**Reception robot with a screen face: product brief**

**Who needs it and why**
- Companies, schools and museums want a wheeled greeter in the entrance hall. It drives up to a visitor, shows eyes on a screen, speaks, turns and nods its head, and lifts an arm to wave or point the way.
- We build each one to a single customer's order, about 2 a year. The customer chooses the colours.
- Mid-priced: cost matters, but so does a finished look. Each order must pay for itself.

**What it must do**
- Picture at least 280 mm wide, its middle 0.9 to 1.2 m above the floor.
- Head turns 50° each way, and looks 20° up and 10° down.
- Two arms, each rising at least 100° forward from hanging.
- Each hand holds 0.1 kg: leaflets, or a flag on an 8 mm stick.
- Drives at 0.4 m/s or more, and turns on the spot.

**Size and mass**
- At most 1,350 mm tall.
- With its arms down, it turns within a 600 mm circle.
- At most 30 kg, so that two people can lift it.

**Where it works**
- Indoors and dry, among untrained visitors.
- Wheelchair ramps of 1:12, and bevelled thresholds of 12.7 mm, as in accessible buildings.

**Power**
- 12 V on board, two hours on a charge.
- Reception staff can change the battery with one hand tool.

**Safety**
- On a level floor, a steady 20 N push at 1 m height, from any side, must not tip it.
- A stop button ends all driven motion while the robot can still speak. Pressing it with 60 N must not tip the robot.
- It stops from full speed before a downward stair, forwards or backwards.
- When power fails, the head must not drop, and the robot must not run away on a ramp.
- No cables in sight.

**Design reasoning**

**What the hall asks of it**

My parts budget is 22 kg, but a tally with steel low down comes nearer 25 kg, so I take the loads at 25 kg.

- Ramp: 25 × 9.81 / 12 = 20 N. Starting at 1 m/s² adds 25 N.
- Push: 20 N × 1 m = 20 N m.
- Arm held level: 0.35 kg at 120 mm, 0.2 kg at about 280 mm and the payload at 381 mm make 1.3 to 1.4 N m. These masses are estimates.

**1. Standing firm without losing grip**

Two driven 150 mm wheels on a 300 mm track turn the robot on the spot. It stands on one castor in front and one behind, each 184 mm from the axle.

- *Swivel castors* lose. With 30 mm of trail in the same rim, the contact would lie at 184 mm one way and 124 mm the other. Rigid omni wheels have no trail, and their rollers let them run sideways in a turn.
- *Fixed drive wheels* lose. At the foot of a 1:12 ramp they would hang 184 / 12 / 2 = 7.7 mm in the air.

So both drive wheels ride on one 5 mm steel carrier, hinged 122 mm ahead of the axle. It drops the wheels 9.6 mm and lifts them 8.3 mm before the rubber stops. Two springs of about 12 N/mm, squeezed 7 mm, press 52 mm from the hinge: 2 × 82 × 52 / 122 = 70 N. The drive unit's own weight adds about 30 N. At the ramp's foot some 65 N remains.

The castors bear the other 140 N, so one lifts at 70 N × 0.368 m = 26 N m. Four rollers, 130 mm out to the sides and 2 mm off the floor, catch a sideways push.

**2. Wheels that spare the gearbox**

Each 12 V gear motor gives 3 N m at 60 rpm: 40 N and 0.47 m/s at the tyre. Two need 45 N between them. The wheel sits on a 12 mm stainless axle in two 6001 bearings, and its dished hub puts the tyre's middle 3 mm from that of the outer bearing. The motor's shaft enters the axle and carries torque only.

**3. A low, heavy floor and a light frame**

A 5 mm steel disc, 400 mm across, carries everything and keeps about 4 kg low. Four 20 × 20 aluminium posts, 500 mm long, rise from it to the waist. The battery stands between their feet. Above it, a panel of electronics is screwed to the posts' front and another to their rear.

**4. Arms that can hold a flag up**

A 3 N m servo should work at about a third of its stall torque. Driving the shoulder directly, that gives 1 N m, short of the 1.4 N m needed. A toothed belt of 28:16 raises it to about 1.6 N m after losses.

- At stall the belt pulls 3 / 0.0127 = 236 N, which would bend the servo's output. Its pulley therefore runs in an outboard bearing too.
- A 5 mm pin at 13 mm radius stops the arm at 22° back and 122° forward. Stop to stop, the servo turns 144.4 × 1.75 = 253° of its 270°.
- The elbow has no room for a belt. A 1.08 N m servo inside the bulb turns the forearm directly. It needs 0.2 × 9.81 × 0.085 + 0.1 × 9.81 × 0.188 = 0.35 N m against 0.36 N m rated. This is the tightest drive.
- Wrists are set by hand and held by friction. A slit finger grips leaflets, and its 7.5 mm hole grips the stick.

**5. A head carried by springs**

The head weighs about 1.8 kg, and its centre of mass lies some 140 mm above the tilt axis and 15 mm ahead of it. At 15° down it pulls with 1.8 × 9.81 × (0.14 × sin 15° + 0.015 × cos 15°) = 0.90 N m. Two tension springs, each about 22 N on a 20 mm lever there, return 0.87 N m. The servo, rated 1 N m, is left with little, which friction has to hold without power. A brake would hold too, but would need power and room in the neck.

The head pans on a hollow 20 mm shaft in two 6804 bearings, driven 1:1 by a belt.

**6. A skin without moulds**

At two a year, moulds for a skirt over 400 mm across can't pay. The shells are powder-printed nylon, mostly 3 mm thick, painted to order. The base band and lower skirt come in thirds, and the head splits into front and back. A loose apron covers the way to battery and boards.

**7. Seeing stairs and people**

Six range sensors, 60° apart, look down at 30° from 96 mm height and meet the floor 366 mm from the middle, 182 mm beyond a castor. Stopping takes 24 mm to react and 0.47² / 2 = 0.11 m to brake. Radar sensors look through the band for people, and a switch strip lies on the front guard bar.

**8. Power, stopping and hidden cables**

- The battery is a 12 V 12 Ah sealed lead type in a caddy, with the main fuse and socket on board. Staff undo two apron screws, one plug and a thumb screw.
- The stop button opens a relay for wheels and servos. A second relay then shorts the wheel motors. The computer stays on.
- The button faces up and back at 45°, so part of a blow goes down into the base.
- Cables run up between the posts and through the hollow neck and shoulder shafts, with slack to twist. Where cables pass through the body's sheets, the openings have rubber edges.

**Bought**

Motors, servos, wheels, bearings, belts, shaft pulleys, screen, computer, power modules, sensors, stop button, two batteries and the charger for the spare one.

**Making**

- *PA12, powder-printed:* shells, claws, holders. Large shells get metal inserts for their screws; most small parts use thread-forming screws.
- *Aluminium 5052, laser-cut and bent:* 3 mm for most panels and brackets, 4 mm for side plates and bearing supports, 5 mm for roller hangers. Bearing and bush seats are reamed.
- *Steel, 5 mm, laser-cut:* base plate, wheel carrier, guard hangers.
- *Turned:* housings, pan shaft and journals in 6061; wheel axles in stainless; shoulder shafts in 42CrMo4.
- *Sawn stock:* posts, arm tubes, toothed bar for the servo pulleys.
- *Acrylic, 2 mm, laser-cut:* face pane and ear plates.

**Assembly and service**

1. Fit posts, sensors and guard bar to the base plate, then the rollers, sprung drive unit and castors.
2. Fit the panels, band, skirt and waist deck, then hatch, battery and apron.
3. Bolt on the shoulder units and the pan unit; with hatch, battery and apron off, lay the cables; close the chest.
4. Fit neck and head, then the arms.
5. Test stop circuit and limits with the wheels raised.

Boards come out behind the apron, the motor driver, main relay and converters behind the rear hatch, the shoulder and pan servos with their belts behind the chest's back, and the drive unit from below.

**Check against the brief**

- Picture: met, about 310 mm wide, its middle near 1.05 m.
- Head: met, 60° each way, 23° up, 15° down. Arms: met, 120°.
- Payload: shoulder met on estimated masses; elbow to be tested for heat, since leaflets centred more than 9 mm beyond the stick hole exceed its rating. Most will be, so the robot's program rests no forearm that carries them within 45° of level: 0.36 / cos 45° = 0.51 N m lets their middle lie some 160 mm beyond the hole, and a 210 mm leaflet held by its short edge needs about 210 / 2 − 20 = 85 mm, as the slit ends 20 mm above the hole.
- Speed: met, 0.47 m/s.
- Height: met, 1,207 mm at most. Turning circle: met, about 525 mm with both hands set outward.
- Mass: met, 22 kg budgeted, about 25 kg expected.
- Ramp: met for travel and thrust. Grip is to be tested. Forwards, 45 N of thrust presses the hinged carrier down, from 100 to about 125 N, and needs a friction of 0.36. In reverse it lifts the carrier, to about 75 N, and needs 0.6. At the ramp's foot, with less spring load, both need more: 45 / (65 + 25) = 0.5 forwards, but 45 / (65 − 25) = 1.1 in reverse, which rubber can't give on a smooth floor. So the robot's program keeps the front uphill on ramps, driving up forwards and down backwards. A tilt sensor with a gyro, on the control board, tells a ramp's 4.8° from the 2° of a threshold; if the robot has come the wrong way round, it drives back to the level and turns. Threshold: to be tested; the roller hangers clear it by only 0.3 mm, less than bent sheet can promise, so their lower ends have to be trimmed first, and the bump stops must give.
- Push: from the side met, 100 N × 0.15 m + 140 N × 0.13 m = 33 N m against 20 N m. From front and back met by calculation, if the weight lies midway between the castors. Both arms raised and the head bowed cost 3.6 N m and leave 22 N m. A centre of mass 8 mm too far forward uses up the spare 2 N m, so its place has to be worked out before release. A push of about 22 N at the top of the head still lifts a castor.
- Stop button: tipping met on the same condition, about 69 N with arms raised and head bowed. Its circuit is to be tested.
- Stairs: not shown. Stopping takes 135 mm, and the lower edge of the 15° beam leaves the floor only 141 mm before the castor, so an error of 1.5° in its aim uses up the 6 mm to spare. The beams must look farther out, or top speed fall to 0.4 m/s, which needs 20 + 80 = 100 mm; to be tested on dark floors.
- 12 V: met. Two hours: to be tested. The nominal charge allows 6 A on average, but lead batteries give only about three quarters of it at this rate, so 4.5 A. The electronics take up to 3.5 A; the drives' average has to be worked out, and a larger battery fitted if it passes 1 A.
- Battery change: met with one hex key. The robot comes with a second battery in its own caddy, and with a lead-acid charger that fits the caddy's socket, so that a charged one can stand ready.
- Power failure: head still open. At 15° down the springs fall 0.03 N m short, at 23° up about 0.05 N m, and a head a tenth heavier than estimated adds up to 0.09 N m. The friction of bushes and servo must be measured, and the springs matched to the weighed head. Holding on a ramp: missed, since shorted motors can creep. They brake only while they turn, so the wheels need spring-applied brakes that power holds open; torque, room and current have to be worked out, to hold 20 N without pitching the robot over at speed. The model below doesn't have these brakes yet, and can't be released without them. The arms sink slowly.
- Dry indoor use: met; the joints have no seals of their own.
- Hidden cables: met. The switch strip's lead crosses the 17 mm gap between base band and guard bar, where it would be seen from above. A rubber sleeve, glued to the bar's inner side, covers it there and reaches 13 mm under the band.
- Price: not costed; parts and hours have to be priced before an order is taken.

design.py (build123d, millimetres) builds the pieces and their assembly, and ends with product, the parts list, where each made piece names the folder of its shop programs. Part 1 of 5:

FILE: design.py
"""Wheeled reception robot with a screen face: two driven wheels, a head that pans and tilts, and two gesture arms."""

import math
from collections import defaultdict
from functools import cache

from build123d import *


UP, DOWN, LEFT, RIGHT, BACK, FRONT = (Vector(v) for v in ((0, 0, 1), (0, 0, -1), (1, 0, 0), (-1, 0, 0), (0, 1, 0), (0, -1, 0)))  # the robot's own sides
ON_FLOOR = (Align.CENTER, Align.CENTER, Align.MIN)
WALL, SEAM = 3, 0.3  # printed shells, and the gap between two that are screwed together
SHELL_GAP = 0.7  # at the edge of a large shell that is fixed on its own
SHEET, PLATE = 3, 5  # bends have an inner radius of one thickness
CLEAR = {2.5: 2.9, 3: 3.4, 4: 4.5, 5: 5.5, 6: 6.6}  # clearance holes
COARSE = {3: 3.6, 4: 4.8}  # ISO 273 coarse, where two printed shells meet
CLOSE = {6: 6.1, 8: 8.1}  # drilled holes that a shoulder screw seats on
WIDE = {3: 4.5, 4: 5.5}  # holes under washers, where a piece is set on the frame
PITCH = {2.5: 0.45, 3: 0.5, 4: 0.7, 5: 0.8, 6: 1, 8: 1.25}
WASHERS = {3: (3.2, 7, 0.5), 4: (4.3, 9, 0.8), 5: (5.3, 10, 1), 10: (10.5, 20, 2)}  # ISO 7089: bore, outside, thickness
END_WASHER = (4.3, 18, 2)
SHOULDER_SCREWS = {8: (6, 11, 2.6, 13, 5.5), 10: (8, 13, 3.1, 16, 7)}  # ISO 7379: thread, its length and its neck's, head across and high
PILOT, TAPPING_CLEAR, TAPPING_HEAD = 2.3, 3.3, 6.2  # holes for 2.9 thread-forming screws
INSERT_L = 6
SOCKET_DEPTH = 2  # a back shell reaches so far over the front shell's bosses
LEAD_IN = 0.5
SHAFT_FIT, BORE_FIT = 0.005, 0.02  # interference at ball bearings: shafts k5, bores N7
BORE_SLIP, PIN_FIT = 0.01, 0.02  # play of an outer ring in an H7 bore; a dowel pin's hole is reamed so much under

# Castors: an omni wheel at each end, close to the rim. It has no trail, so it stays there whichever way the robot runs
CASTOR_Y, CASTOR_D, CASTOR_W, CASTOR_AXLE, CASTOR_AXLE_L = 184, 50, 30, 8, 70
CASTOR_TURNS = {"front": 0, "rear": 180}
CASTOR_SLEEVE, CASTOR_SPACER = (8.1, 11, CASTOR_W), (8.4, 14, 12)  # bore, outside, length
BARREL_D, BARREL_ARC, BARREL_ROW, BARRELS = 13, 50, 7.5, 4  # the rollers round its rim, in two rows
CASTOR_H, CASTOR_NOSE, CASTOR_X = 70, 10, CASTOR_W / 2 + CASTOR_SPACER[2] + SHEET  # the fork's top, its radius round the axle, its outer faces
CASTOR_WEB, CASTOR_HOLES = (-182, -118), [(x, y) for x in (-18, 18) for y in (-174, -126)]  # of the front one

# Loudspeaker
SPEAKER_W = 66  # frame's width, both ways
SPEAKER_DEEP = 33  # depth behind the flange
SPEAKER_CUT = 61  # cut-out
SPEAKER_PITCH = 53  # between the screw holes, both ways
SPEAKER_HOLE = 3.6  # screw hole
SPEAKER_TRAY = 19  # basket depth
SPEAKER_MAG = 45  # magnet diameter
SPEAKER_MAG_T = 8  # magnet thickness
SPEAKER_MAG_ID = 22  # magnet's hole
SPEAKER_PLATE = 3  # thickness of each steel plate at the magnet

# Emergency stop button
STOP_D = 22  # threaded body in the hole
STOP_COLLAR = 29.5  # collar diameter
STOP_COLLAR_H = 11  # collar height
STOP_HEAD = 40  # mushroom head diameter
STOP_HEAD_H = 19  # head height
STOP_RISE = 39  # head's top above the panel, without a key
STOP_TRAVEL = 5  # travel to the latch
STOP_KEY_D = 0  # lock barrel in the head, 0 for twist release
STOP_PANEL = 2  # panel thickness that it is drawn for
STOP_MAX_PANEL = 5  # thickest panel
STOP_NUT = 29  # fixing ring diameter
STOP_NUT_H = 6  # fixing ring height
STOP_DEEP = 47  # depth behind the panel's front, without solder tabs
STOP_BLOCK_W = 10  # width of one contact block
STOP_BLOCK_L = 38  # length of the contact blocks
STOP_BLOCKS = 2  # contact blocks side by side
STOP_SCREW = 5.5  # head of a terminal screw, turned from behind (0: solder tabs)
STOP_TERM_W = 0  # solder tab's width (0: screw terminals)
STOP_TERM_T = 0  # solder tab's thickness
STOP_TERM_L = 0  # solder tab's length

# Chassis
BASE_Z, BASE_R = 110, 200
BASE_TOP = BASE_Z + PLATE
WHEEL_D, WHEEL_W, TRACK = 150, 30, 300
AXLE_Z = WHEEL_D / 2
BRACKET_X, BRACKET_Z, BRACKET_W = 120, 40, 76  # outer face and underside of a wheel bracket
BRACKET_HOLES = [(x, y) for x in (84, 100) for y in (-28, 28)]
MOTOR_D, MOTOR_L, MOTOR_BOSS, MOTOR_PCD, MOTOR_SHAFT = 36, 110.5, 22, 28, 8
MOTOR_PLATE_W, MOTOR_X = 44, BRACKET_X - 2 * SHEET  # the gearbox's face
BEARING_6001, BEARING_6804, BEARING_MR148 = (12, 28, 8), (20, 32, 7), (8, 14, 4)  # bore, outside, width
HOUSING = dict(bearing=BEARING_6001, fit=BORE_SLIP, span=31, length=34, body=36, flange=54, pcd=45, lip=23)  # a wheel's: it slides over both bearings
SHOULDER_HOUSING = dict(HOUSING, fit=-BORE_FIT, length=45.5)  # its nose reaches through the chest to the shaft's flange
PAN_HOUSING = dict(bearing=BEARING_6804, fit=-BORE_FIT, span=27, length=30, body=40, flange=68, pcd=58, lip=29)
HOUSING_FLANGE_T = 6
COLLAR_D, AXLE_L, AXLE_BORE_L, AXLE_SCREW_Z, AXLE_TAP_L = 16, 54, 17, 11, 10
WHEEL_MID, WHEEL_END, RIM_D = TRACK / 2 - BRACKET_X, AXLE_L + 1, 124  # along the axle, and across
KEY_W, KEY_L, KEY_Z, KEY_DEPTH = 4, 16, 43, 2.5  # DIN 6885
MOTOR_KEY_W, MOTOR_KEY_L, MOTOR_KEY_Z, MOTOR_KEY_DEPTH = 2, 12, 7, 1.2  # DIN 6885, in the motor's shaft; along the axle
MOTOR_KEYWAY, MOTOR_KEYWAY_L = MOTOR_SHAFT / 2 + 1, 14  # in the axle's bore: from the axis, and deep
CASTOR_LIFT, CASTOR_STUD = BASE_Z - CASTOR_H, 10
BASE_SLOT, BASE_SLOT_X, BASE_SLOT_Y = (20, 44, 8), 64, 68  # openings for cables are width, height, corner radius
BASE_SLOTS = [(s * BASE_SLOT_X, t * BASE_SLOT_Y) for s in (-1, 1) for t in (-1, 1)]
BOND = (-100, 84)  # the screw that bonds the chassis to the battery's minus
POST, POST_LIP, POST_L, POST_TAP_L = 20, 1.8, 500, 14
POSTS = [(x, y) for x in (-62, 62) for y in (-30, 30)]
WAIST_Z = BASE_TOP + POST_L
WAIST_TOP, WAIST_HOLE = WAIST_Z + SHEET, (76, 56, 15)
WAIST_LANE = 30  # the outermost lead passes that opening here, clear of its corner

# Suspension: the body stands on its two castors, and both drive wheels ride on one sprung carrier that trails from two pivots
CARRIER_X, CARRIER_Z, CARRIER_TOP = BRACKET_X - PLATE - 1.5, BRACKET_Z + SHEET, BRACKET_Z + SHEET + PLATE
CARRIER_EAR, CARRIER_NOTCH, CARRIER_NOTCH_Y, CARRIER_WINDOW = 30, 56, -94, (120, 74, 15)  # the front castor stands in the notch
PIVOT_Y, PIVOT_Z, PIVOT_L, PIVOT_BUSH = -122, 68, 10, (8, 10, 5.5, 15, 1)  # a bush is bore, outside, length, flange across and thick
SPRING_X, SPRING_Y, SPRING_D, SPRING_WIRE, SPRING_COILS, SPRING_FREE = 92, -70, 24, 3, 7.5, 69  # the tyres bear 100 N, the castors 140 N
SPRING_L = BASE_Z - CARRIER_TOP
SPRING_SEATS = [(-SPRING_X, SPRING_Y), (SPRING_X, SPRING_Y)]
GUIDE_D, GUIDE_L, GUIDE_SLOT = 10, 80, (17, 12)  # a shoulder screw through each spring
BUMP_STOP, DROOP_STOP = (9.6, 16, 58), (9.6, 20, 6)  # rubber, stretched over the guide: bore, outside, length
CARRIER_RANGE = (-4.5, 3.9)  # the wheels drop 9.6 and rise 8.3 to the rubber; on a threshold the bump stops give, and they rise 12.7
TYRE_WINDOW, BRACKET_WINDOW, BRACKET_WINDOW_X = (WHEEL_W + 8, WHEEL_D + 4, 5), (40, BRACKET_W, 5), BRACKET_X + 7  # the base plate clears that rise

# Anti-tip rollers in the four corners, just clear of a level floor: they catch a push from the side
ROLLER_D, ROLLER_W, ROLLER_HUB, ROLLER_AXLE, ROLLER_AXLE_L, ROLLER_GAP = 40, 16, 19, 8, 20, 2
ROLLER_Y, ROLLER_Z, ROLLER_NOSE = -150, ROLLER_GAP + ROLLER_D / 2, 9  # of the front pair; the rear pair stand opposite
ROLLER_HANGER_X, ROLLER_HANGER_Y = 89, (ROLLER_Y - ROLLER_NOSE, PIVOT_Y + 12)  # its inner edge; its front and rear edges
ROLLER_HANGER_HOLES = [(97, ROLLER_Y + 3), (97, PIVOT_Y)]

# Sensors evenly round the base: one looks out and down through an eye in the band for a step, one looks through the band for people and walls
SENSOR_TURNS = {"right rear": -120, "right": -60, "front": 0, "left": 60, "left rear": 120, "rear": 180}
HOLDER_R, HOLDER_W, HOLDER_T, HOLDER_Z, HOLDER_HOLES = 199, 30, 5, 62, [(187, -9), (187, 9)]  # its outer face; its lower end
RANGE_R, RANGE_Z, RANGE_DIP, RANGE_BOARD = 200, 96, 30, (28, 10)  # its beam passes over the guard bar, and meets the floor 182 beyond a castor
RANGE_EYE = (9, 6, 2)
RADAR_Z, RADAR_BOARD, SENSOR_HOLES = 76, (28, 24), [(-10, 0), (10, 0)]

# Battery, in a caddy that slides forward and lifts out by its handle
BATTERY, BATTERY_PAD = (98, 151, 95), (28, 14, 4)  # foam pads, squeezed to one sheet thickness
BATTERY_TABS = [(-30, -64), (30, -64)]
TRAY_Y, TRAY_H, TRAY_HOLES = BATTERY[1] / 2 + SHEET, 24, [(-9, 17), (9, 17)]  # the inside of its end walls
STRAP_W, STRAP_H, STRAP_END, STRAP_SCREW_Y, KEEPER = 36, BATTERY[2] + 3 * SHEET, 106, 98, (4.3, 8, 3.5)
HANDLE_D, HANDLE_L, HANDLE_H, HANDLE_Y = 8, 88, 35, -8
HANDLE_HOLES = [(0, HANDLE_Y + s * HANDLE_L / 2) for s in (-1, 1)]
CADDY_WAY = [(0, -85, 0), (0, 0, 57), (0, -240, 0)]

# Terminal cover on the caddy: a room over each tab, walled off from the strap, with the main fuse over plus and the battery's socket over minus
COVER_X, COVER_Y, COVER_Z, COVER_T = (STRAP_W / 2 + 1, BATTERY[0] / 2), (-96, -42), (SHEET + BATTERY[2] + 0.5, 140), 2.5  # of the left room
COVER_BRIDGE_Y, COVER_LUG, COVER_HOLES = -58, (6, -26), [(-12, -34), (12, -34)]  # the rear face of the way across; a lug's inner edge and end
COVER_AXIS, FUSE_HOLE = 121, 15.2  # height of fuse and socket
XT60, XT60_FLANGE, XT60_HOLES = (8, 16), (16, 34, 2), [(0, -12.5), (0, 12.5)]
XT60_DEEP, XT60_NOSE, XT60_PLUG_L, XT60_PITCH = 12, 7.5, 16, 7.2

# Guard bar
GUARD_D, GUARD_R, GUARD_Z, GUARD_ARC, GUARD_CHAMFER, GUARD_TAP_L = 16, 235, 30, 84, 2, 10.5
BUFFER_D, BUFFER_H, BUFFER_PLATE_D, BUFFER_PLATE_T, BUFFER_STUD, BUFFER_TAP_L = 20, 30, 19.4, 2, 10, 6
BUFFER_R = math.sqrt((GUARD_R - GUARD_D / 2) ** 2 - (BUFFER_PLATE_D / 2) ** 2)  # its plate is a chord of the bar
HANGER_TURNS, HANGER_R, HANGER_W = (-21, 21), BUFFER_R - BUFFER_H, 50  # outer face
HANGER_HOLES, HANGER_BEND = [(168, -14), (168, 14)], 8
BUMPER_W, BUMPER_T, BUMPER_ARC, BUMPER_LEAD_TURN, BUMPER_LEAD_HOLE = 10, 3, 80, 31, 4  # a switch strip on the bar's face
LEAD_SLEEVE = (5, 12, 30)  # hides the strip's lead between bar and band: bore, outside, length up to the bar

# Electronics panels, in their own plane
PANEL_W, PANEL_H, PANEL_Z, PANEL_Y = 144, 310, 290, 40
PANEL_HOLES = [(u, v) for u in (-62, 62) for v in (15, 295)]
BOARD_W, BOARD_H, BOARD_T, BOARD_R, BOARD_HOLE, BOARD_LIFT = 100, 90, 1.6, 3, 3.2, 6
BOARD_HOLES = [(u, v) for u in (-45, 45) for v in (-40, 40)]
SERVO_JOINTS = ("right shoulder", "right elbow", "tilt", "pan", "left elbow", "left shoulder")
BOARD_PLUGS = {"6 V": (-33, 35), **{name: (11 * k - 19, 35) for k, name in enumerate(SERVO_JOINTS)},
               "12 V": (-38, 21), "relay": (-26, 21), "stop": (-17, 21), "charge": (-7, 21), "driver": (32, 21), "USB": (48, 2),
               "right encoder": (-31, -26), "bumper": (10, -26), "left encoder": (31, -26),
               **{f"{name} sensors": (13.6 * k - 34, -37) for k, name in enumerate(SENSOR_TURNS)}}
MODULE_FLANGE = 2
MODULES = {  # panel or base plate, middle, holes about it, thread, on standoffs
    "Control board": ("front", (0, 70), BOARD_HOLES, 3, True),
    "Computer": ("front", (-18, 200), [(u, v) for u in (-24.5, 24.5) for v in (-39, 19)], 2.5, True),
    "Amplifier": ("front", (35, 200), [(0, -18), (0, 18)], 3, True),
    "Motor driver": ("rear", (0, 55), [(u, v) for u in (-38, 38) for v in (-27, 27)], 3, True),
    "Relay": ("rear", (-24, 118), [(0, -20), (0, 20)], 3, False),
    "Servo converter": ("rear", (0, 182), [(-44, 0), (44, 0)], 3, False),
    "Logic converter": ("rear", (0, 238), [(-29, 0), (29, 0)], 3, False),
    "Brake relay": ("base", (55, 135), [(0, -20), (0, 20)], 3, False),
    "Charge controller": ("base", (-56, 134), [(0, -31), (0, 31)], 3, False),
}
WINDOWS = {"Window strip": (90, 26, 10), "Relay window strip": (44, 46, 10)}  # by the strip that lines each
PANEL_WINDOWS = {"front": [(0, 132, "Window strip"), (0, 280, "Window strip")], "rear": [(24, 120, "Relay window strip"), (0, 280, "Window strip")]}

# Cable fittings
STRIP_T, STRIP_LAP = 1.2, 3
GROMMET_HOLE, GROMMET_BORE, GROMMET_D, GROMMET_T, GROMMET_LIP = 14, 10, 18, 2, 0.8
PLUG_L, PLUG_W, PLUG_H = 26, 9, 6
CLIP_BORE, CLIP_T, CLIP_W, CLIP_X = 8, 1.5, 8, 10  # the loop's middle from the screw

# Skin. Rows: height, half width, half depth, fullness (2 is an ellipse)
BAND_R, BAND_Z, BAND_TOP, BAND_FLANGE_R = 210, 45, 170, 198
BANDS, BELLS = (0, 120, 240), (60, 180, 300)  # middles, in degrees from the front; band and bell come in thirds to fit the printer
BAND_SCREW_R, BAND_LUGS, BELL_LUGS, LUG_T = 191, (-38, -12, 12, 38), (-30, 30), 4
SKIRT = ((160, 203, 203, 2), (215, 200, 199, 2), (265, 190, 186, 2), (305, 172, 165, 2), (345, 151, 139, 2.1), (395, 136, 120, 2.2),
         (470, 122, 101, 2.3), (540, 113, 88, 2.4), (625, 104, 77, 2.5))
BELL_TOP, SKIRT_GAP = 372, 1.5  # a lapped seam between bell and upper skirt
FRONT_OPENING = ((84, BAND_Z), (84, 322, 22), (49, 322, 8), (49, 575, 15))  # half outline of the way to battery and boards behind the apron
HATCH_W, HATCH_Z, HATCH_TOP, HATCH_R = 120, 300, 580, 12
HATCH_SCREWS = [(x, y, z) for y, z in ((125, 335), (99, 410), (71, 555)) for x in (-52, 52)]
APRON = ((177, 172, 16), (176, 250, 150), (163, 298, 60), (128, 338, 80), (60, 372, 26), (54, 482, 22), (104, 508, 14), (96, 596, 8))  # half outline: x, z, corner radius
APRON_EDGE_R = 0.8  # rounds its inner rim, which runs out at a flat angle on the skirt's flanks
APRON_NEST = (-170, 20.1, -117.2)  # it is printed aslant, to fit the powder bed
PEGS = ((128, -140, 235), (66, -64, 555))  # where the apron's magnets meet the skirt's
PEG_D, PEG_PLAY, MAGNET_D, MAGNET_T = 12, 1.6, 8, 3
SCOOP, SCOOP_TURN, SCOOP_R, SCOOP_Z = (36, 48, 12), 62, 185, 212  # a fingertip's way behind each side edge of the apron
APRON_TAB, APRON_SCREW = (16, -80), (173, -87, SCOOP_Z)  # a tab in each scoop, its height and its end, is screwed to the bell from the side
SWITCH_Y, SWITCH_Z, SWITCH_PANEL_T, SWITCH_RECESS = 164, 245, 2.5, (75, 25)
SWITCH_HOLES = {"Main switch": (48, 23), "Logic fuse holder": (16, FUSE_HOLE), "Charge fuse holder": (-16, FUSE_HOLE),
                "Charge socket": (-48, 12.2)}  # x, hole
BELT_A, BELT_B, BELT_N, BELT_Z, BELT_TOP = 114, 87, 2.5, 598, 634
BELT_HOLES = [(x, y) for x in (-93, 93) for y in (-14, 14)]
CHEST = ((BELT_TOP + 1, 105, 75, 2.6), (652, 112, 80, 2.7), (685, 119, 85, 2.9), (730, 124, 88, 3), (780, 128, 89, 3.2), (820, 129, 86, 3.3),
         (838, 127, 80, 3.3), (850, 119, 72, 3.2), (858, 100, 60, 3), (862.5, 68, 46, 2.6), (864, 42, 35, 2.2))
CHEST_JOINTS = [(s * x, z) for s in (-1, 1) for x, z in ((100, 668), (108, 783))]
CHEST_BOSS, CHEST_SOCKET, CHEST_PILLAR = 10, 10.8, 14.5  # a boss of the front shell, and the socket for it in a pillar of the back shell
WAIST_LIP_Y, WAIST_LIP_HOLES = -58, [(-28, 642), (28, 642)]
DECK_LIP_Y, DECK_LIP_HOLES = -48, [(-44, 832), (44, 832)]  # a key reaches them over the hubs of the shoulders' pulleys
GRILLE = ((0, 705), (61, 713), (80, 786), (72, 819))  # half outline
GRILLE_HOLE, GRILLE_PITCH, GRILLE_RIM = 4.5, 8.5, 9
SPEAKER_Y, SPEAKER_Z, SPEAKER_FLANGE = -78, 765, 0.8
STOP_Y, STOP_Z, STOP_SLOPE, STOP_POD = 100, 735, 45, 52  # the stop button faces up and back, so that a blow on it goes down into the base

# Standard servo with a 25-tooth spline; origin under its ears, on the output's axis
SERVO_L, SERVO_W, SERVO_MID, SERVO_EARS, SERVO_EAR_T = 40.4, 20, -10.1, 54.5, 2.5
SERVO_UP, SERVO_DOWN, SERVO_COLLAR, SERVO_SPLINE = 10, 26.7, 11.6, 15.4
SERVO_HOLES = [(SERVO_MID + u, v) for u in (-24.75, 24.75) for v in (-5, 5)]
HORN_D, HORN_T, HORN_Z, HORN_TOP, HORN_PCD = 20, 2.5, SERVO_COLLAR + 0.5, 17.1, 14
LEAD_NOTCH = 6  # a half-round way for the lead and its boot, at the end of a servo's pocket

# HTD 5M belts
TOOTH, TOOTH_DEPTH, BELT_LAND, BELT_BACK = 5, 2.1, 0.57, 1.2
PULLEY_PLAY, PULLEY_FLANGE, PULLEY_HUB = 1.4, 1, 7.5
SHOULDER_BELT, PAN_BELT = (28, 16, 56.7, 45, 15), (24, 24, 47.5, 43, 9)  # teeth on the shaft and the servo, centres, teeth and width of the belt
SERVO_PULLEY_L = {SHOULDER_BELT: 17, PAN_BELT: 13}  # cut from toothed bar, and screwed to a stock horn
JOURNAL_D, JOURNAL_BORE, JOURNAL_L = BEARING_MR148[0], 3.2, 24  # carries a servo's pulley in an outboard bearing
JOURNAL_PLAY, JOURNAL_STEP, JOURNAL_CHAMFER = 0.03, 17.5, 0.3  # its play in the pulley, and how far it has that size
SUPPORT_T, SUPPORT_LIFT = 4, {"Shoulder": 30, "Pan": 65}  # that bearing's plate, and its standoffs
SUPPORT_SEAT = BEARING_MR148[1] - 0.01  # M7
SUPPORT_HOLES = {name: [(-u, 19), (u, 19), (u, -8)] for name, u in (("Shoulder", 22), ("Pan", 26))}  # the second coordinate points to the driven shaft
TENSION, SHAFT_FLAT, FLAT_L = 3, 0.8, 10

# Chest frame
SHOULDER_Z, SIDE_X, SIDE_W, SIDE_T, DECK_Z = 815, 85, 84, 4, 846
GROMMET_Z, PLUG_Z, PLUG_Y, SIDE_CLIP = 724, 680, {"shoulder": 0, "tilt": -16, "pan": 16}, (-30, 680)
DECK_TOP = DECK_Z + SHEET
DECK_HOLES = [(x, y) for x in (-66, 66) for y in (-14, 14)]
SHOULDER_SHAFT = dict(bearing=BEARING_6001, tail=-40, neck=16, shoulder=31, flange=36, under=46, over=52, pilot=16, bore=7, pcd=26,
                      groove=(11.5, 1.1), clip=-1.1)
PAN_SHAFT = dict(bearing=BEARING_6804, tail=-60, neck=23.5, shoulder=0, flange=48, under=4, over=22, pilot=20, bore=14, pcd=34, groove=(19, 1.3),
                 clip=-28.3)
SHOULDER_MOUTH = (10, 20)  # the bore widens toward the arm: across, deep
PILOT_L, PAN_TAP_L, PAN_PIN_R, PAN_PIN_D, PAN_PIN_L, PAN_RANGE, PAN_STANDOFF = 2.5, 10, 19.5, 4, 16, 60, 30
OVERRUN = 2  # degrees from the end of the controller's range to the end of a stop's slot

# Shoulder stop: a pin in the shaft's flange runs in an arc slot of the housing's nose. From stop to stop the servo turns 253 of its 270 degrees
SHOULDER_RANGE, SHOULDER_PIN_R, SHOULDER_PIN_D, SHOULDER_PIN_L = (-20, 120), 13, 5, 12
SHOULDER_SLOT_W, SHOULDER_SLOT_DEPTH, SHOULDER_SLOT_TURN = 6, 6.5, -45  # its middle lies in line with a flange screw
SHOULDER_PIN_OFFSET = SHOULDER_SLOT_TURN + sum(SHOULDER_RANGE) / 2
SHOULDER_PIN_TURNS = {"left": SHOULDER_PIN_OFFSET, "right": 180 - SHOULDER_PIN_OFFSET}  # the flange has a hole for each side
SHOULDER_OVERRUN = math.degrees((SHOULDER_SLOT_W - SHOULDER_PIN_D) / 2 / SHOULDER_PIN_R)

# Neck
TILT_Z, TILT_POSE, TILT_RANGE = 905, 8, (-15, 23)  # the range counts from the pose, which looks up
TILT_STOP_R, TILT_STOP_TURN, TAIL_R = 24, 50, 6  # a screw in each cheek's tail, so many degrees behind straight down
TILT_STOP = (TILT_STOP_R * math.sin(math.radians(TILT_STOP_TURN)), -TILT_STOP_R * math.cos(math.radians(TILT_STOP_TURN)))
YOKE_Z, YOKE_X = DECK_Z + PAN_SHAFT["over"], 37
NECK_R, NECK_Z, NECK_WALL = 26, 866, 2
NECK_BACK, NECK_BACK_Z = 47, 894
NECK_SCREWS = {"front": (-14, 884), "back": (30, 884)}
BUSH_D, BUSH_FLANGE, BUSH_PRESS, BUSH_PLAY = 23, 30, 0.08, 0.05
TILT_BUSH = (20, BUSH_D, 7, BUSH_FLANGE, 1.5)
HUB_D, HUB_X, HUB_COLLAR, HUB_COLLAR_T, HUB_BORE, HUB_HOLE, CHEEK_X, HEAD_CHEEK_R = 19.8, 31, 24, 1, 7, 3.2, 40, 12
TILT_SERVO_TURN, CRADLE_T, CRADLE_HOLES = 30, 7, [(24, -17), (24, 37)]
CRADLE_SHIM = (3.2, 12, 0.5)
NECK_CABLE_X = -21
BALANCE_R, BALANCE_TURN, BALANCE_Z = 32, 6, 68  # two springs carry the head's weight: from an eye on the yoke, so far behind upright, to a pin in the head
BALANCE_EYE = (BALANCE_R * math.sin(math.radians(BALANCE_TURN)), BALANCE_R * math.cos(math.radians(BALANCE_TURN)))
BALANCE_X, BALANCE_EYE_R, BALANCE_HOLE = YOKE_X - SHEET / 2, 4.5, 2.5
BALANCE_D, BALANCE_WIRE, BALANCE_COILS, BALANCE_FREE, BALANCE_L = 7, 0.9, 19.25, 28.5, 36
BALANCE_TENSION = 5  # newtons, wound in

# Head; origin on the tilt axis
HEAD_W, HEAD_Z, HEAD_TOP, HEAD_R = 378, 27, 259, 22
HEAD_FRONT, HEAD_FACE_T = -42, 4
HEAD_SPLIT, HEAD_BACK = -14, 30
FACE_W, FACE_H, FACE_Z, FACE_T, FACE_LAP = 316, 180, 145, 2, 8
FACE_BOND, FACE_LAND = 0.5, 3  # depth of the glue channel under the pane's rim, and the land inside it that the pane lies on
EAR_X, EAR_FOOT, EAR_CROWN, EAR_TOP, EAR_FRONT, EAR_BACK = 117, 118, 86, 300, -36, 8
EAR_PLATE, EAR_PLATE_Z = (102, 76, 35), 277.5
LENS_D, MIC_SLOT = 16, (56, 8)
EAR_BOSS_X, EAR_BOSS_Y = 36, -22
FRAME_Y, SCREEN_W, SCREEN_H, SCREEN_T = -21.5, 324, 192, 13
SCREEN_HOLES = [(x, v) for x in (-125, 125) for v in (-50, 65)]
FRAME_HOLES = [(x, z) for x in (-175, 175) for z in (95, 210)]
HEAD_JOINTS = [(x, z) for x in (-174, 174) for z in (48, 238)]
HEAD_BOSS, HEAD_SOCKET, HEAD_PILLAR = 9, 9.6, 14  # a boss of the front shell, and the socket for it in a pillar of the back shell
HEAD_SLOT = 0.9  # sockets and screw holes are so much longer along the diagonals: the shells stay centred however each shrinks
CONTROLLER_Z, CONTROLLER_X, HEAD_CLIP = 180, 36, (NECK_CABLE_X - CLIP_X, 132)

# Arms. Rows: height, from x, to x, half depth, fullness
ELBOW_X, ELBOW_Z, WRIST_Z, SPLAY = 188, 622, 502, 4.5
CAP = ((-70, 161, 195, 17, 2), (-62, 156, 197, 22, 2.3), (-45, 146, 201, 32, 2.8), (-22, 139, 203, 40, 3.4), (0, 138, 202, 42, 3.8),
       (25, 138, 200, 39, 4), (44, 138, 198, 31, 4), (52, 141, 195, 24, 3.6), (55, 148, 188, 16, 3))
CAP_X, CAP_HUB_T, LID_X, LID_SCREWS, LID = SIDE_X + SHOULDER_SHAFT["over"], 8, 193, (-27, 27), (46, 76)
CAP_PLUG_Y = 18.5
TUBE_D, TUBE_WALL, TUBE_PLAY, SPIGOT_L, TUBE_HOLE, TUBE_HOLE_Z = 25, 1.5, 0.4, 20, 3.2, 10
PLUG_WAY, PLUG_WAY_X = (8.5, 11, 2), 1.4  # passes a servo's plug, beside the tube's screw
ELBOW_TOP, UPPER_TUBE_L, FORK_L, WRIST_TOP = 52, 102, 38, 36
FOREARM_TUBE_L = ELBOW_Z - FORK_L - WRIST_Z - WRIST_TOP
ELBOW = ((0, -27, 27, 14.5, 4.5), (17, -27, 27, 14.5, 4.5), (31, -24, 22.5, 14.5, 4.5), (40, -21.5, 17, 15.3, 3), (49, -19.7, 12, 15.8, 2))
FORK = ((-FORK_L, 15, 15, 2), (-33, 20, 15, 2.4), (-26, 25.5, 14.5, 3.2), (-15, 28, 14, 4), (0, 28.2, 14, 4.5))
BARREL_R, BARREL_X, ELBOW_GAP, ELBOW_HALF, CHEEK_R = 22.5, 22.3, 0.8, 28.5, 16
ELBOW_SERVO_X, ELBOW_SCREW_X, FORK_SPLIT, FORK_SCREWS = 7.4, 14, -13, [(-6, -29), (6, -29)]
IDLER_FLANGE, IDLER_T, IDLER_COLLAR, IDLER_GLUE = 16, 1.7, 9.8, 0.05
WRIST = ((17, -22), (25.5, -12), (28.5, 0), (26, 12), (19.5, 25), (14.5, WRIST_TOP))  # radius, height
WRIST_POSE, WRIST_RANGE, WRIST_SLOT_Z = 30, 32, -13.7
WAVE_WASHER_T = 0.5
CLAW_T, CLAW_R, CLAW_GAP_R, CLAW_Z, FINGER_L, THUMB_L = 16, 27, 14.5, -48, 102, 76
STICK_HOLE, STICK_X, STICK_Z, SLIT_W = 7.5, 20, -68, 0.8  # the long finger is slit, and springs open for leaflets or an 8 mm flag stick
STICK_HOLE_L = 9  # along the slit, so that the stick bears on the flanks and clears the slit's corners


# Shaping helpers

def at(point, way=UP, x=None):
    """A place whose z axis points along way."""
    return Location(Plane(point, x_dir=x, z_dir=way))


def around(turn, r=0, z=0):
    """A place at r from the robot's middle, so many degrees from the front, with x outward."""
    return Rot(0, 0, turn - 90) * Pos(r, 0, z)


def circle_of(pcd, count=4, start=45):
    return [(pcd / 2 * math.cos(a), pcd / 2 * math.sin(a)) for a in (math.radians(start + 360 * k / count) for k in range(count))]


def square_of(pitch):
    return [(x * pitch / 2, y * pitch / 2) for x in (-1, 1) for y in (-1, 1)]


def both_sides(half):
    """A whole outline from its right half."""
    return [*half, *((-p[0], *p[1:]) for p in half[::-1] if p[0])]


def rods(points, way, d, length):
    return [Solid.make_cylinder(d / 2, length, Plane(tuple(p), z_dir=way)) for p in points]


def bosses(points, way, d, length, within=None):
    """Round bosses, trimmed to the inside of a curved wall if one is given."""
    add([rod & within if within else rod for rod in rods(points, way, d, length)])


def holes(points, way, d, depth):
    add(rods(points, way, d, depth), mode=Mode.SUBTRACT)


def lead_ins(points, way, d):
    """Chamfers at the mouths of holes."""
    add([Solid.make_cone(d / 2 + LEAD_IN, d / 2 - LEAD_IN, 2 * LEAD_IN, Plane(tuple(p), z_dir=way)) for p in points], mode=Mode.SUBTRACT)


def insert_holes(points, way, thread):
    holes(points, way, thread + 1, INSERT_L + 2.5)


def countersink_d(thread):
    """For ISO 10642 heads."""
    return 2.24 * thread + 0.1


def countersinks(points, way, thread):
    r = countersink_d(thread) / 2
    add([Solid.make_cone(r, 0, r, Plane(tuple(p), z_dir=way)) for p in points], mode=Mode.SUBTRACT)


def drilled(point, way, d, depth):
    """A blind hole that ends in the drill's point."""
    holes([point], way, d, depth)
    add(Solid.make_cone(d / 2, 0, 0.3 * d, Plane(Vector(point) + Vector(way) * depth, z_dir=way)), mode=Mode.SUBTRACT)


def tapped(point, way, thread, depth):
    drilled(point, way, thread - PITCH[thread], depth + 3 * PITCH[thread])
    holes([point], way, thread, depth)


def block(x, y, z):
    return Solid.make_box(x[1] - x[0], y[1] - y[0], z[1] - z[0], Plane((x[0], y[0], z[0])))


def outline(corners):
    """A polygon from (x, y) or (x, y, corner radius)."""
    turn = sum(a[0] * b[1] - a[1] * b[0] for a, b in zip(corners, [*corners[1:], corners[0]]))
    with BuildSketch() as shape:
        Polygon(*[c[:2] for c in (corners if turn > 0 else corners[::-1])], align=None)
        for c in corners:
            if c[2:] and c[2]:
                fillet(shape.vertices().sort_by_distance((*c[:2], 0))[0], c[2])
    return shape.sketch


def prism(sketch, y0, y1):
    """An outline in x and z, drawn from y0 back to y1."""
    return Solid.extrude(Plane.XZ.offset(-y0) * sketch.face(), (0, y1 - y0, 0))


def folded(*points, t=SHEET, radius=None):
    """The section of a sheet with square bends, from points along its middle."""
    points, radius = [Vector(p) for p in points], radius or t
    ways = [(b - a).normalized() for a, b in zip(points, points[1:])]
    left = [Vector(-w.Y, w.X) * (t / 2) for w in ways]
    shifts = [left[0], *(m + n for m, n in zip(left, left[1:])), left[-1]]
    turns = [0, *(round(a.cross(b).Z) for a, b in zip(ways, ways[1:])), 0]
    side = lambda s: [((p + d * s).X, (p + d * s).Y, turn and radius + t * (turn != s)) for p, d, turn in zip(points, shifts, turns)]
    return outline(side(-1) + side(1)[::-1])


def turned(*profile):
    """A solid of revolution about z from (radius, z) points."""
    return Solid.revolve(Plane.XZ * outline(profile).face(), 360, Axis.Z)


def oval(a, b, n, x=0, z=0):
    """A full-bodied ellipse: n = 2 is plain, 4 nearly square."""
    rays = [(math.cos(t), math.sin(t)) for t in (math.pi / 2 + k * math.pi / 14 for k in range(28))]
    points = [Vector(x + a * c * r, b * s * r, z) for c, s in rays for r in [(abs(c) ** n + abs(s) ** n) ** (-1 / n)]]
    return Face(Wire([Edge.make_spline(points, periodic=True, parameters=list(range(29)))]))


def evened(rows, count):
    """Rows at even steps, on curves that pass through the given ones and never overshoot them."""
    steps = [math.hypot(b[0] - a[0], max(abs(v - u) for u, v in zip(a[1:4], b[1:4]))) for a, b in zip(rows, rows[1:])]
    rates = [[(v - u) / h for u, v in zip(a, b)] for a, b, h in zip(rows, rows[1:], steps)]
    slopes = [rates[0], *([2 * p * q / (p + q) if p * q > 0 else 0 for p, q in zip(a, b)] for a, b in zip(rates, rates[1:])), rates[-1]]
    out = []
    for i in range(count):
        s, k = i * sum(steps) / (count - 1), 0
        while k < len(steps) - 1 and s > steps[k]:
            s, k = s - steps[k], k + 1
        t, h = s / steps[k], steps[k]
        out.append([(1 + 2 * t) * (1 - t) ** 2 * a + t * (1 - t) ** 2 * h * p + t * t * (3 - 2 * t) * b + t * t * (t - 1) * h * q
                    for a, b, p, q in zip(rows[k], rows[k + 1], slopes[k], slopes[k + 1])])
    return out


@cache
def body(rows, wall=0, domed=False, count=20):
    """A smooth solid through rows, or what lies a wall's thickness inside it. A domed body is closed on top and open below."""
    rows = [r if len(r) == 5 else (r[0], -r[1], *r[1:]) for r in rows]
    inner = []
    for k, (z, x0, x1, b, n) in enumerate(rows):
        below, above = rows[max(k - 1, 0)], rows[min(k + 1, len(rows) - 1)]
        slopes = [(above[i] - below[i]) / (above[0] - below[0]) for i in (1, 2, 3)]
        drop = wall * math.sin(math.atan(-slopes[2])) if domed and slopes[2] < 0 else 0
        d0, d1, db = [wall * (1 if drop else math.hypot(1, s)) for s in slopes]
        inner.append((z - drop - bool(domed and wall and not k), x0 + d0, x1 - d1, b - db, n))
    return Solid.make_loft([oval((x1 - x0) / 2, b, n, (x0 + x1) / 2, z).outer_wire() for z, x0, x1, b, n in evened(inner, count)])


def skirt_section(z, inset):
    """The skirt's outline at one height, so far inside its skin."""
    rows = evened([(r[0], -r[1], *r[1:]) for r in SKIRT], 500)
    _, _, a, b, n = min(rows, key=lambda r: abs(r[0] - z))
    return oval(a - inset, b - inset, n)


def tilted(place):
    """From the head's own coordinates into the robot's."""
    return Pos(0, 0, TILT_Z) * Rot(-TILT_POSE, 0, 0) * place


UPPER_ARM = Rot(0, -SPLAY, 0)  # the upper arm's line, from the elbow's middle
CAP_SOCKET = Pos(ELBOW_X, 0, ELBOW_Z - SHOULDER_Z) * UPPER_ARM * Pos(0, 0, ELBOW_TOP + UPPER_TUBE_L)  # the tube's end, in the cap
TILT_SERVO = at((HUB_X - HORN_TOP, 0, TILT_Z), LEFT, FRONT.rotate(Axis.X, -TILT_SERVO_TURN))
ELBOW_SERVO = at((ELBOW_SERVO_X, 0, 0), LEFT, DOWN)
MOTOR_KEY = at((MOTOR_SHAFT / 2 - MOTOR_KEY_DEPTH, 0, MOTOR_KEY_Z), LEFT, UP)  # in a wheel axle
RANGE_SEAT, RADAR_SEAT = at((RANGE_R, 0, RANGE_Z), LEFT.rotate(Axis.Y, RANGE_DIP), BACK), at((HOLDER_R, 0, RADAR_Z), LEFT, BACK)  # on a sensor holder
FUSE_SEAT, SOCKET_SEAT = (at((s * sum(COVER_X) / 2, COVER_Y[0], COVER_AXIS), FRONT, LEFT) for s in (1, -1))  # on the terminal cover
STOP_BUTTON = at((0, STOP_Y, STOP_Z), BACK.rotate(Axis.X, STOP_SLOPE), UP.rotate(Axis.X, STOP_SLOPE))


def spots(place, points, z=0):
    """Where points of a placed piece lie."""
    return [(place * Pos(p[0], p[1], p[2] if p[2:] else z)).position for p in points]


# Chassis

def castor_holes():
    return [(p.X, p.Y) for turn in CASTOR_TURNS.values() for p in spots(Rot(0, 0, turn), CASTOR_HOLES)]


@cache
def make_base_plate():
    m3 = [p for turn in SENSOR_TURNS.values() for p in spots(around(turn), HOLDER_HOLES)]
    m3 += [p for on, middle, pattern, *_ in MODULES.values() if on == "base" for p in spots(Pos(middle), pattern)]
    m4 = [p for turn in BANDS for lug in BAND_LUGS for p in spots(around(turn + lug), [(BAND_SCREW_R, 0)])] + [(0, STRAP_SCREW_Y), BOND]
    m5 = [(s * x, t * y) for s in (-1, 1) for t in (-1, 1) for x, y in ROLLER_HANGER_HOLES] + [(0, -STRAP_SCREW_Y)]
    m5 += [p for turn in HANGER_TURNS for p in spots(around(turn), HANGER_HOLES)]
    with BuildPart() as plate:
        with BuildSketch():
            Circle(BASE_R)
            with Locations((-TRACK / 2, 0), (TRACK / 2, 0)):
                RectangleRounded(*TYRE_WINDOW, mode=Mode.SUBTRACT)
            with Locations((-BRACKET_WINDOW_X, 0), (BRACKET_WINDOW_X, 0)):
                RectangleRounded(*BRACKET_WINDOW, mode=Mode.SUBTRACT)  # bracket, bearing housing, motor plate and its screws rise into it
            with Locations([around(turn + lug, BASE_R) for turn in BELLS for lug in BELL_LUGS]):
                SlotOverall(30, 12, mode=Mode.SUBTRACT)  # a driver's way to the bell's screws
            with Locations(BASE_SLOTS):
                RectangleRounded(*BASE_SLOT, mode=Mode.SUBTRACT)  # motor, encoder and sensor leads
            for points, d in ((m3, 3), (m4, 4), (m5, 5), (POSTS + castor_holes(), CLEAR[5]), (SPRING_SEATS, CLOSE[8])):
                with Locations(points):
                    Circle(d / 2, mode=Mode.SUBTRACT)
        extrude(amount=PLATE)
        countersinks([(*p, PLATE) for p in castor_holes()], DOWN, 5)  # the battery slides over these screws
    return plate.part


@cache
def make_wheel_bracket():
    x, foot, top = BRACKET_X - SHEET / 2, BRACKET_Z + SHEET / 2, AXLE_Z + 28
    axle = at((BRACKET_X, 0, AXLE_Z), LEFT, DOWN)
    with BuildPart() as bracket:
        with BuildSketch(Plane.XZ):
            add(folded((75, foot), (x, foot), (x, top)))
        extrude(amount=BRACKET_W / 2, both=True)
        fillet(bracket.edges().filter_by(Axis.X).group_by(Axis.Z)[-1], 20)
        holes([(*p, BRACKET_Z) for p in BRACKET_HOLES], UP, CLEAR[5], SHEET)
        with BuildSketch(Plane(axle)):
            Circle(HOUSING["lip"] / 2)
            for turn in (0, 90):
                SlotOverall(MOTOR_PCD + 7, 7, rotation=turn)  # room for the heads of the motor's screws
            with Locations(circle_of(HOUSING["pcd"])):
                Circle(CLEAR[4] / 2)
        extrude(amount=-SHEET, mode=Mode.SUBTRACT)
    return bracket.part


@cache
def make_motor_plate():
    """Centres the gearbox by its boss, and finds its own place on the bracket once the shaft is in the axle."""
    with BuildPart() as plate:
        with BuildSketch():
            RectangleRounded(MOTOR_PLATE_W, MOTOR_PLATE_W, 6)
            Circle(MOTOR_BOSS / 2 + 0.15, mode=Mode.SUBTRACT)
            for points, d in ((circle_of(MOTOR_PCD, start=0), CLEAR[3]), (circle_of(HOUSING["pcd"]), CLEAR[4])):
                with Locations(points):
                    Circle(d / 2, mode=Mode.SUBTRACT)
        extrude(amount=SHEET)
    return plate.part


def housing(bearing, fit, span, length, body, flange, pcd, lip):
    """Two bearings in one bore, between its lip and the plate that it is screwed to."""
    seat, end, c = (bearing[1] + fit) / 2, length, LEAD_IN
    with BuildPart() as part:
        add(turned((seat + c, 0), (flange / 2 - c, 0), (flange / 2, c), (flange / 2, HOUSING_FLANGE_T), (body / 2, HOUSING_FLANGE_T),
                   (body / 2, end - c), (body / 2 - c, end),
                   (lip / 2, end), (lip / 2, span), (seat, span), (seat, c)))
        holes(circle_of(pcd), UP, 4, HOUSING_FLANGE_T)
    return part.part


@cache
def make_bearing_housing():
    with BuildPart() as part:
        add(housing(**HOUSING))
        holes([(0, 0, AXLE_SCREW_Z)], LEFT, CLEAR[4], HOUSING["body"])  # the way to a wheel axle's set screw
    return part.part


@cache
def make_shoulder_housing():
    half = (SHOULDER_RANGE[1] - SHOULDER_RANGE[0]) / 2
    with BuildPart() as part:
        add(housing(**SHOULDER_HOUSING))
        with BuildSketch(Plane.XY.offset(SHOULDER_HOUSING["length"])):  # stops the arm
            SlotArc(Edge.make_circle(SHOULDER_PIN_R, start_angle=SHOULDER_SLOT_TURN - half, end_angle=SHOULDER_SLOT_TURN + half), SHOULDER_SLOT_W)
        extrude(amount=-SHOULDER_SLOT_DEPTH, mode=Mode.SUBTRACT)
    return part.part


@cache
def make_pan_housing():
    return housing(**PAN_HOUSING)


@cache
def make_wheel_axle():
    r, width, c = (BEARING_6001[0] + SHAFT_FIT) / 2, BEARING_6001[2], LEAD_IN
    with BuildPart() as axle:
        add(turned((0, 0), (r - c, 0), (r, c), (r, width), (COLLAR_D / 2, width), (COLLAR_D / 2, HOUSING["span"] - width),
                   (r, HOUSING["span"] - width), (r, AXLE_L - c), (r - c, AXLE_L), (0, AXLE_L)))
        drilled((0, 0, 0), UP, MOTOR_SHAFT, AXLE_BORE_L)
        tapped((0, 0, AXLE_L), DOWN, 4, AXLE_TAP_L)
        add(block((0, MOTOR_KEYWAY), (-MOTOR_KEY_W / 2, MOTOR_KEY_W / 2), (0, MOTOR_KEYWAY_L)), mode=Mode.SUBTRACT)
        holes([(0, 0, AXLE_SCREW_Z)], LEFT, 4, COLLAR_D)  # a set screw holds the motor's key down
        with BuildSketch(Plane((BEARING_6001[0] / 2 - KEY_DEPTH, 0, KEY_Z), x_dir=UP, z_dir=LEFT)):
            SlotOverall(KEY_L, KEY_W)
        extrude(amount=r, mode=Mode.SUBTRACT)
    return axle.part


@cache
def make_wheel_carrier():
    """One plate between the two wheels, so that they rise together and the body can't sway on its springs."""
    x, z, root = CARRIER_X - PLATE / 2, CARRIER_Z + PLATE / 2, CARRIER_X - 2 * PLATE - 3
    front, notch = PIVOT_Y - CARRIER_EAR / 2, CARRIER_NOTCH_Y
    with BuildPart() as carrier:
        with BuildSketch(Plane.XZ.offset(-PIVOT_Y)):
            add(folded((-x, PIVOT_Z + 13), (-x, z), (x, z), (x, PIVOT_Z + 13), t=PLATE))
        extrude(amount=CARRIER_EAR / 2, both=True)
        fillet(carrier.edges().filter_by(Axis.X).group_by(Axis.Z)[-1], 12)
        add(block((-root, root), (front, 0), (CARRIER_Z, CARRIER_TOP)), mode=Mode.SUBTRACT)
        with BuildSketch(Plane.XY.offset(CARRIER_Z)):
            add(outline(both_sides([(CARRIER_NOTCH, notch, 20), (CARRIER_NOTCH, front, 5), (root, front), (root, front + CARRIER_EAR + 8),
                                    (CARRIER_X, SPRING_Y - 10), (CARRIER_X, BRACKET_W / 2, 5)])))
            with Locations((0, (notch + BRACKET_W / 2) / 2)):
                RectangleRounded(*CARRIER_WINDOW, mode=Mode.SUBTRACT)
            with Locations(SPRING_SEATS):
                SlotOverall(*GUIDE_SLOT, rotation=90, mode=Mode.SUBTRACT)
            with Locations(both_sides(BRACKET_HOLES)):
                Circle(5 / 2, mode=Mode.SUBTRACT)
        extrude(amount=PLATE)
        holes([(-CARRIER_X, PIVOT_Y, PIVOT_Z)], LEFT, CLOSE[6], 2 * CARRIER_X)
    return carrier.part


@cache
def make_left_roller_hanger():
    """In the front corner it also holds a pivot of the carrier; turned round, it serves the opposite corner."""
    x, top, low, (front, rear) = BRACKET_X - PLATE / 2, BASE_Z - PLATE / 2, ROLLER_Z - ROLLER_NOSE, ROLLER_HANGER_Y
    with BuildPart() as hanger:
        with BuildSketch(Plane.XZ.offset(-rear)):
            add(folded((ROLLER_HANGER_X, top), (x, top), (x, low), t=PLATE, radius=HANGER_BEND))
        extrude(amount=rear - front)
        with BuildSketch(Plane.YZ):  # the leg slants up behind the roller, to clear a sill
            add(outline([(front, BASE_TOP), (front, low, 8), (ROLLER_Y + 6, low, 8), (rear, PIVOT_Z - 10, 10), (rear, BASE_TOP)]))
        extrude(amount=BRACKET_X + 1, mode=Mode.INTERSECT)
        holes([(*p, BASE_Z) for p in ROLLER_HANGER_HOLES], DOWN, CLEAR[5], PLATE)
        holes([(BRACKET_X, PIVOT_Y, PIVOT_Z)], RIGHT, PIVOT_BUSH[1], PLATE)
        holes([(BRACKET_X, ROLLER_Y, ROLLER_Z)], RIGHT, CLOSE[6], PLATE)
    return hanger.part


@cache
def make_right_roller_hanger():
    with BuildPart() as hanger:
        add(mirror(make_left_roller_hanger(), Plane.YZ, mode=Mode.PRIVATE))
    return hanger.part


@cache
def make_castor_fork():
    """The front one; turned round, it serves the rear."""
    x, top, knee, (front, rear) = CASTOR_X - SHEET / 2, CASTOR_H - SHEET / 2, CASTOR_H - 18, CASTOR_WEB
    nose, low = -CASTOR_Y - CASTOR_NOSE, CASTOR_D / 2 - CASTOR_NOSE
    with BuildPart() as fork:
        with BuildSketch(Plane.XZ.offset(-rear)):
            add(folded((-x, low), (-x, top), (x, top), (x, low)))
        extrude(amount=rear - nose)
        with BuildSketch(Plane.YZ):  # the legs slant out to the axle, under the band
            add(outline([(front, CASTOR_H + 1), (front, knee, 10), (nose, low + 2 * CASTOR_NOSE, 10), (nose, low, CASTOR_NOSE),
                         (CASTOR_NOSE - CASTOR_Y, low, 10), (rear, knee - 5, 5), (rear, CASTOR_H + 1)]))
        extrude(amount=CASTOR_X + 1, both=True, mode=Mode.INTERSECT)
        holes([(*p, CASTOR_H) for p in CASTOR_HOLES], DOWN, CLEAR[5], SHEET)
        holes([(-CASTOR_X, -CASTOR_Y, CASTOR_D / 2)], LEFT, CLOSE[8], 2 * CASTOR_X)
    return fork.part

@cache
def make_sensor_holder():
    """Hangs from the base plate, x outward."""
    inner = HOLDER_R - HOLDER_T
    low, high = ((p.X, p.Z) for p in spots(RANGE_SEAT, [(0, -RANGE_BOARD[1] / 2), (0, RANGE_BOARD[1] / 2)]))
    with BuildPart() as holder:
        add(prism(outline([(181, BASE_Z), (181, BASE_Z - LUG_T), (inner, BASE_Z - LUG_T, 3), (inner, HOLDER_Z), (HOLDER_R, HOLDER_Z),
                           (HOLDER_R, low[1] - 3), low, high, (HOLDER_R, BASE_Z)]), -HOLDER_W / 2, HOLDER_W / 2))
        holes([(*p, BASE_Z) for p in HOLDER_HOLES], DOWN, CLEAR[3], LUG_T)
        for seat, depth in ((RANGE_SEAT, 9), (RADAR_SEAT, HOLDER_T)):
            holes(spots(seat, SENSOR_HOLES), -Plane(seat).z_dir, PILOT, depth)
        holes([(inner, 0, RANGE_Z)], LEFT, 4, 2 * HOLDER_T)  # its lead
        with BuildSketch(Plane(RADAR_SEAT)):
            RectangleRounded(11, 16, 2)  # its plugs
        extrude(amount=-HOLDER_T, mode=Mode.SUBTRACT)
    return holder.part


def sleeve(bore, outside, length):
    with BuildPart() as part:
        Cylinder(outside / 2, length, align=ON_FLOOR)
        Hole(bore / 2)
    return part.part


@cache
def make_wheel_spring():
    return sleeve(SPRING_D - 2 * SPRING_WIRE, SPRING_D, SPRING_L)


@cache
def make_guard_bar():
    start = around(-GUARD_ARC / 2, GUARD_R)
    with BuildPart() as bar:
        with BuildSketch(Plane(start * Rot(90, 0, 0))):
            Circle(GUARD_D / 2)
        revolve(axis=Axis.Z, revolution_arc=GUARD_ARC)
        chamfer([e for f in bar.faces().filter_by(GeomType.PLANE) for e in f.edges()], GUARD_CHAMFER)
        for turn in HANGER_TURNS:
            tapped(around(turn, GUARD_R - GUARD_D / 2 - 0.1).position, around(turn, 1).position, 6, GUARD_TAP_L)
        holes([around(BUMPER_LEAD_TURN, GUARD_R - GUARD_D).position], around(BUMPER_LEAD_TURN, 1).position, BUMPER_LEAD_HOLE, 2 * GUARD_D)
    return bar.part


@cache
def make_guard_hanger():
    x, top = HANGER_R - PLATE / 2, BASE_Z - PLATE / 2
    with BuildPart() as hanger:
        with BuildSketch(Plane.XZ):
            add(folded((140, top), (x, top), (x, GUARD_Z - 12), t=PLATE, radius=HANGER_BEND))
        extrude(amount=HANGER_W / 2, both=True)
        fillet(hanger.edges().filter_by(Axis.X).group_by(Axis.Z)[0], 20)
        holes([(*p, BASE_Z) for p in HANGER_HOLES], DOWN, CLEAR[5], PLATE)
        holes([(HANGER_R, 0, GUARD_Z)], RIGHT, CLEAR[6], PLATE)
    return hanger.part


@cache
def make_battery_tray():
    y = TRAY_Y + SHEET / 2
    with BuildPart() as tray:
        with BuildSketch(Plane.YZ):
            add(folded((-y, TRAY_H), (-y, SHEET / 2), (y, SHEET / 2), (y, TRAY_H)))
        extrude(amount=BATTERY[0] / 2, both=True)
        fillet(tray.edges().filter_by(Axis.Y).group_by(Axis.Z)[-1], 4)
        holes([(x, -STRAP_END, z) for x, z in TRAY_HOLES], BACK, 4, 2 * STRAP_END)
    return tray.part


@cache
def make_battery_strap():
    """Screwed to the tray's ends. Its rear foot forks under a keeper, and a thumb screw holds the front one."""
    y, top, fork = TRAY_Y + 1.5 * SHEET, STRAP_H - SHEET / 2, KEEPER[1] + 0.6
    with BuildPart() as strap:
        with BuildSketch(Plane.YZ):
            add(folded((-STRAP_END, SHEET / 2), (-y, SHEET / 2), (-y, top), (y, top), (y, SHEET / 2), (STRAP_END, SHEET / 2)))
        extrude(amount=STRAP_W / 2, both=True)
        holes([(x, -STRAP_END, z) for x, z in TRAY_HOLES], BACK, CLEAR[4], 2 * STRAP_END)
        holes([(*p, STRAP_H) for p in HANDLE_HOLES], DOWN, CLEAR[4], SHEET)
        holes([(*p, STRAP_H) for p in COVER_HOLES], DOWN, 3, SHEET)
        holes([(0, -STRAP_SCREW_Y, 0)], UP, CLEAR[5], SHEET)
        with BuildSketch(Plane((0, STRAP_SCREW_Y, 0))):
            Circle(fork / 2)
            add(outline(both_sides([(fork / 2, 0), (fork / 2, 3), (fork / 2 + 6, 9)])))
        extrude(amount=SHEET, mode=Mode.SUBTRACT)
    return strap.part


@cache
def make_terminal_cover():
    """All that lies ahead of the main fuse is shut in here, and leaves the robot with the caddy."""
    (inner, outer), (front, rear), (low, top), t = COVER_X, COVER_Y, COVER_Z, COVER_T
    sides = lambda *ends: [ends, (-ends[1], -ends[0])]
    with BuildPart() as cover:
        add([block(x, COVER_Y, COVER_Z) for x in sides(inner, outer)])
        add(block((-inner, inner), (front, COVER_BRIDGE_Y), (STRAP_H, top)))
        fillet([e for e in cover.edges().filter_by(Axis.Z) if abs(e.center().X) > outer - 1], t)
        add([block(x, (COVER_BRIDGE_Y, COVER_LUG[1]), (STRAP_H, STRAP_H + SHEET)) for x in sides(COVER_LUG[0], inner)])
        for x in sides(inner + t, outer - t):
            add(block(x, (front + t, rear - t), (low + t, top - t)), mode=Mode.SUBTRACT)
            add(block(x, (t - BATTERY[1] / 2, rear - t), (low, low + t)), mode=Mode.SUBTRACT)  # open only where it stands on the battery
        add(block((-inner - t, inner + t), (front + t, COVER_BRIDGE_Y - t), (STRAP_H + t, top - t)), mode=Mode.SUBTRACT)  # from the fuse to the socket
        bosses(spots(SOCKET_SEAT, XT60_HOLES), BACK, 7, 9)
        holes(spots(SOCKET_SEAT, XT60_HOLES), BACK, PILOT, 9)
        with BuildSketch(Plane(SOCKET_SEAT)):
            Rectangle(XT60[0] + 2 * SEAM, XT60[1] + 2 * SEAM)
        extrude(amount=-t, mode=Mode.SUBTRACT)
        holes([FUSE_SEAT.position], BACK, FUSE_HOLE, t)
        holes([(*p, STRAP_H) for p in COVER_HOLES], UP, CLEAR[3], SHEET)
    return cover.part


def post_section():
    """Stock profile 20 x 20, slot 6."""
    face, lip, floor, mouth, room = POST / 2, POST / 2 - POST_LIP, 4, 3.1, 5.5
    flank = [(face, mouth), (lip, mouth), (lip, room), (6.8, room), (floor, 2.7)]
    quarter = [(face, -face), *((x, -y) for x, y in flank), *flank[::-1]]
    return [(x * c - y * s, x * s + y * c) for c, s in ((1, 0), (0, 1), (-1, 0), (0, -1)) for x, y in quarter]


@cache
def make_post():
    with BuildPart() as post:
        with BuildSketch():
            add(outline(post_section()))
            Circle((5 - PITCH[5]) / 2, mode=Mode.SUBTRACT)
        extrude(amount=POST_L)
        holes([(0, 0, 0), (0, 0, POST_L - POST_TAP_L)], UP, 5, POST_TAP_L)
    return post.part


def panel(side):
    with BuildPart() as part:
        with BuildSketch():
            RectangleRounded(PANEL_W, PANEL_H, 5, align=(Align.CENTER, Align.MIN))
            with Locations(PANEL_HOLES):
                Circle(CLEAR[5] / 2, mode=Mode.SUBTRACT)
            for u, v, kind in PANEL_WINDOWS[side]:
                with Locations((u, v)):
                    RectangleRounded(*WINDOWS[kind], mode=Mode.SUBTRACT)
            for on, middle, pattern, thread, _ in MODULES.values():
                if on == side:
                    with Locations(middle), Locations(pattern):
                        Circle(thread / 2, mode=Mode.SUBTRACT)
        extrude(amount=SHEET)
    return part.part


@cache
def make_front_panel():
    return panel("front")


@cache
def make_rear_panel():
    return panel("rear")


@cache
def make_control_board():
    with BuildPart() as board:
        with BuildSketch():
            RectangleRounded(BOARD_W, BOARD_H, BOARD_R)
            with Locations(BOARD_HOLES):
                Circle(BOARD_HOLE / 2, mode=Mode.SUBTRACT)
        extrude(amount=BOARD_T)
    return board.part


@cache
def make_waist_deck():
    y, z = WAIST_LIP_Y + SHEET / 2, WAIST_Z + SHEET / 2
    with BuildPart() as deck:
        with BuildSketch(Plane.XY.offset(WAIST_Z)):
            RectangleRounded(208, 154, 70)
            with Locations((0, WAIST_LIP_Y - 10)):
                RectangleRounded(88, 40, 1.5, mode=Mode.SUBTRACT)  # the lip is cut free here
        extrude(amount=SHEET)
        with BuildSketch(Plane.YZ):
            add(folded((y, WAIST_LIP_HOLES[0][1] + 9), (y, z), (-40, z)))
        extrude(amount=40, both=True)
        with BuildSketch(Plane.XY.offset(WAIST_Z)):
            RectangleRounded(*WAIST_HOLE)  # cables
        extrude(amount=SHEET, mode=Mode.SUBTRACT)
        holes([(*p, WAIST_Z) for p in POSTS], UP, CLEAR[5], SHEET)
        holes([(*p, WAIST_Z) for p in BELT_HOLES], UP, WIDE[4], SHEET)
        holes([(x, WAIST_LIP_Y, z) for x, z in WAIST_LIP_HOLES], BACK, WIDE[4], SHEET)
    return deck.part
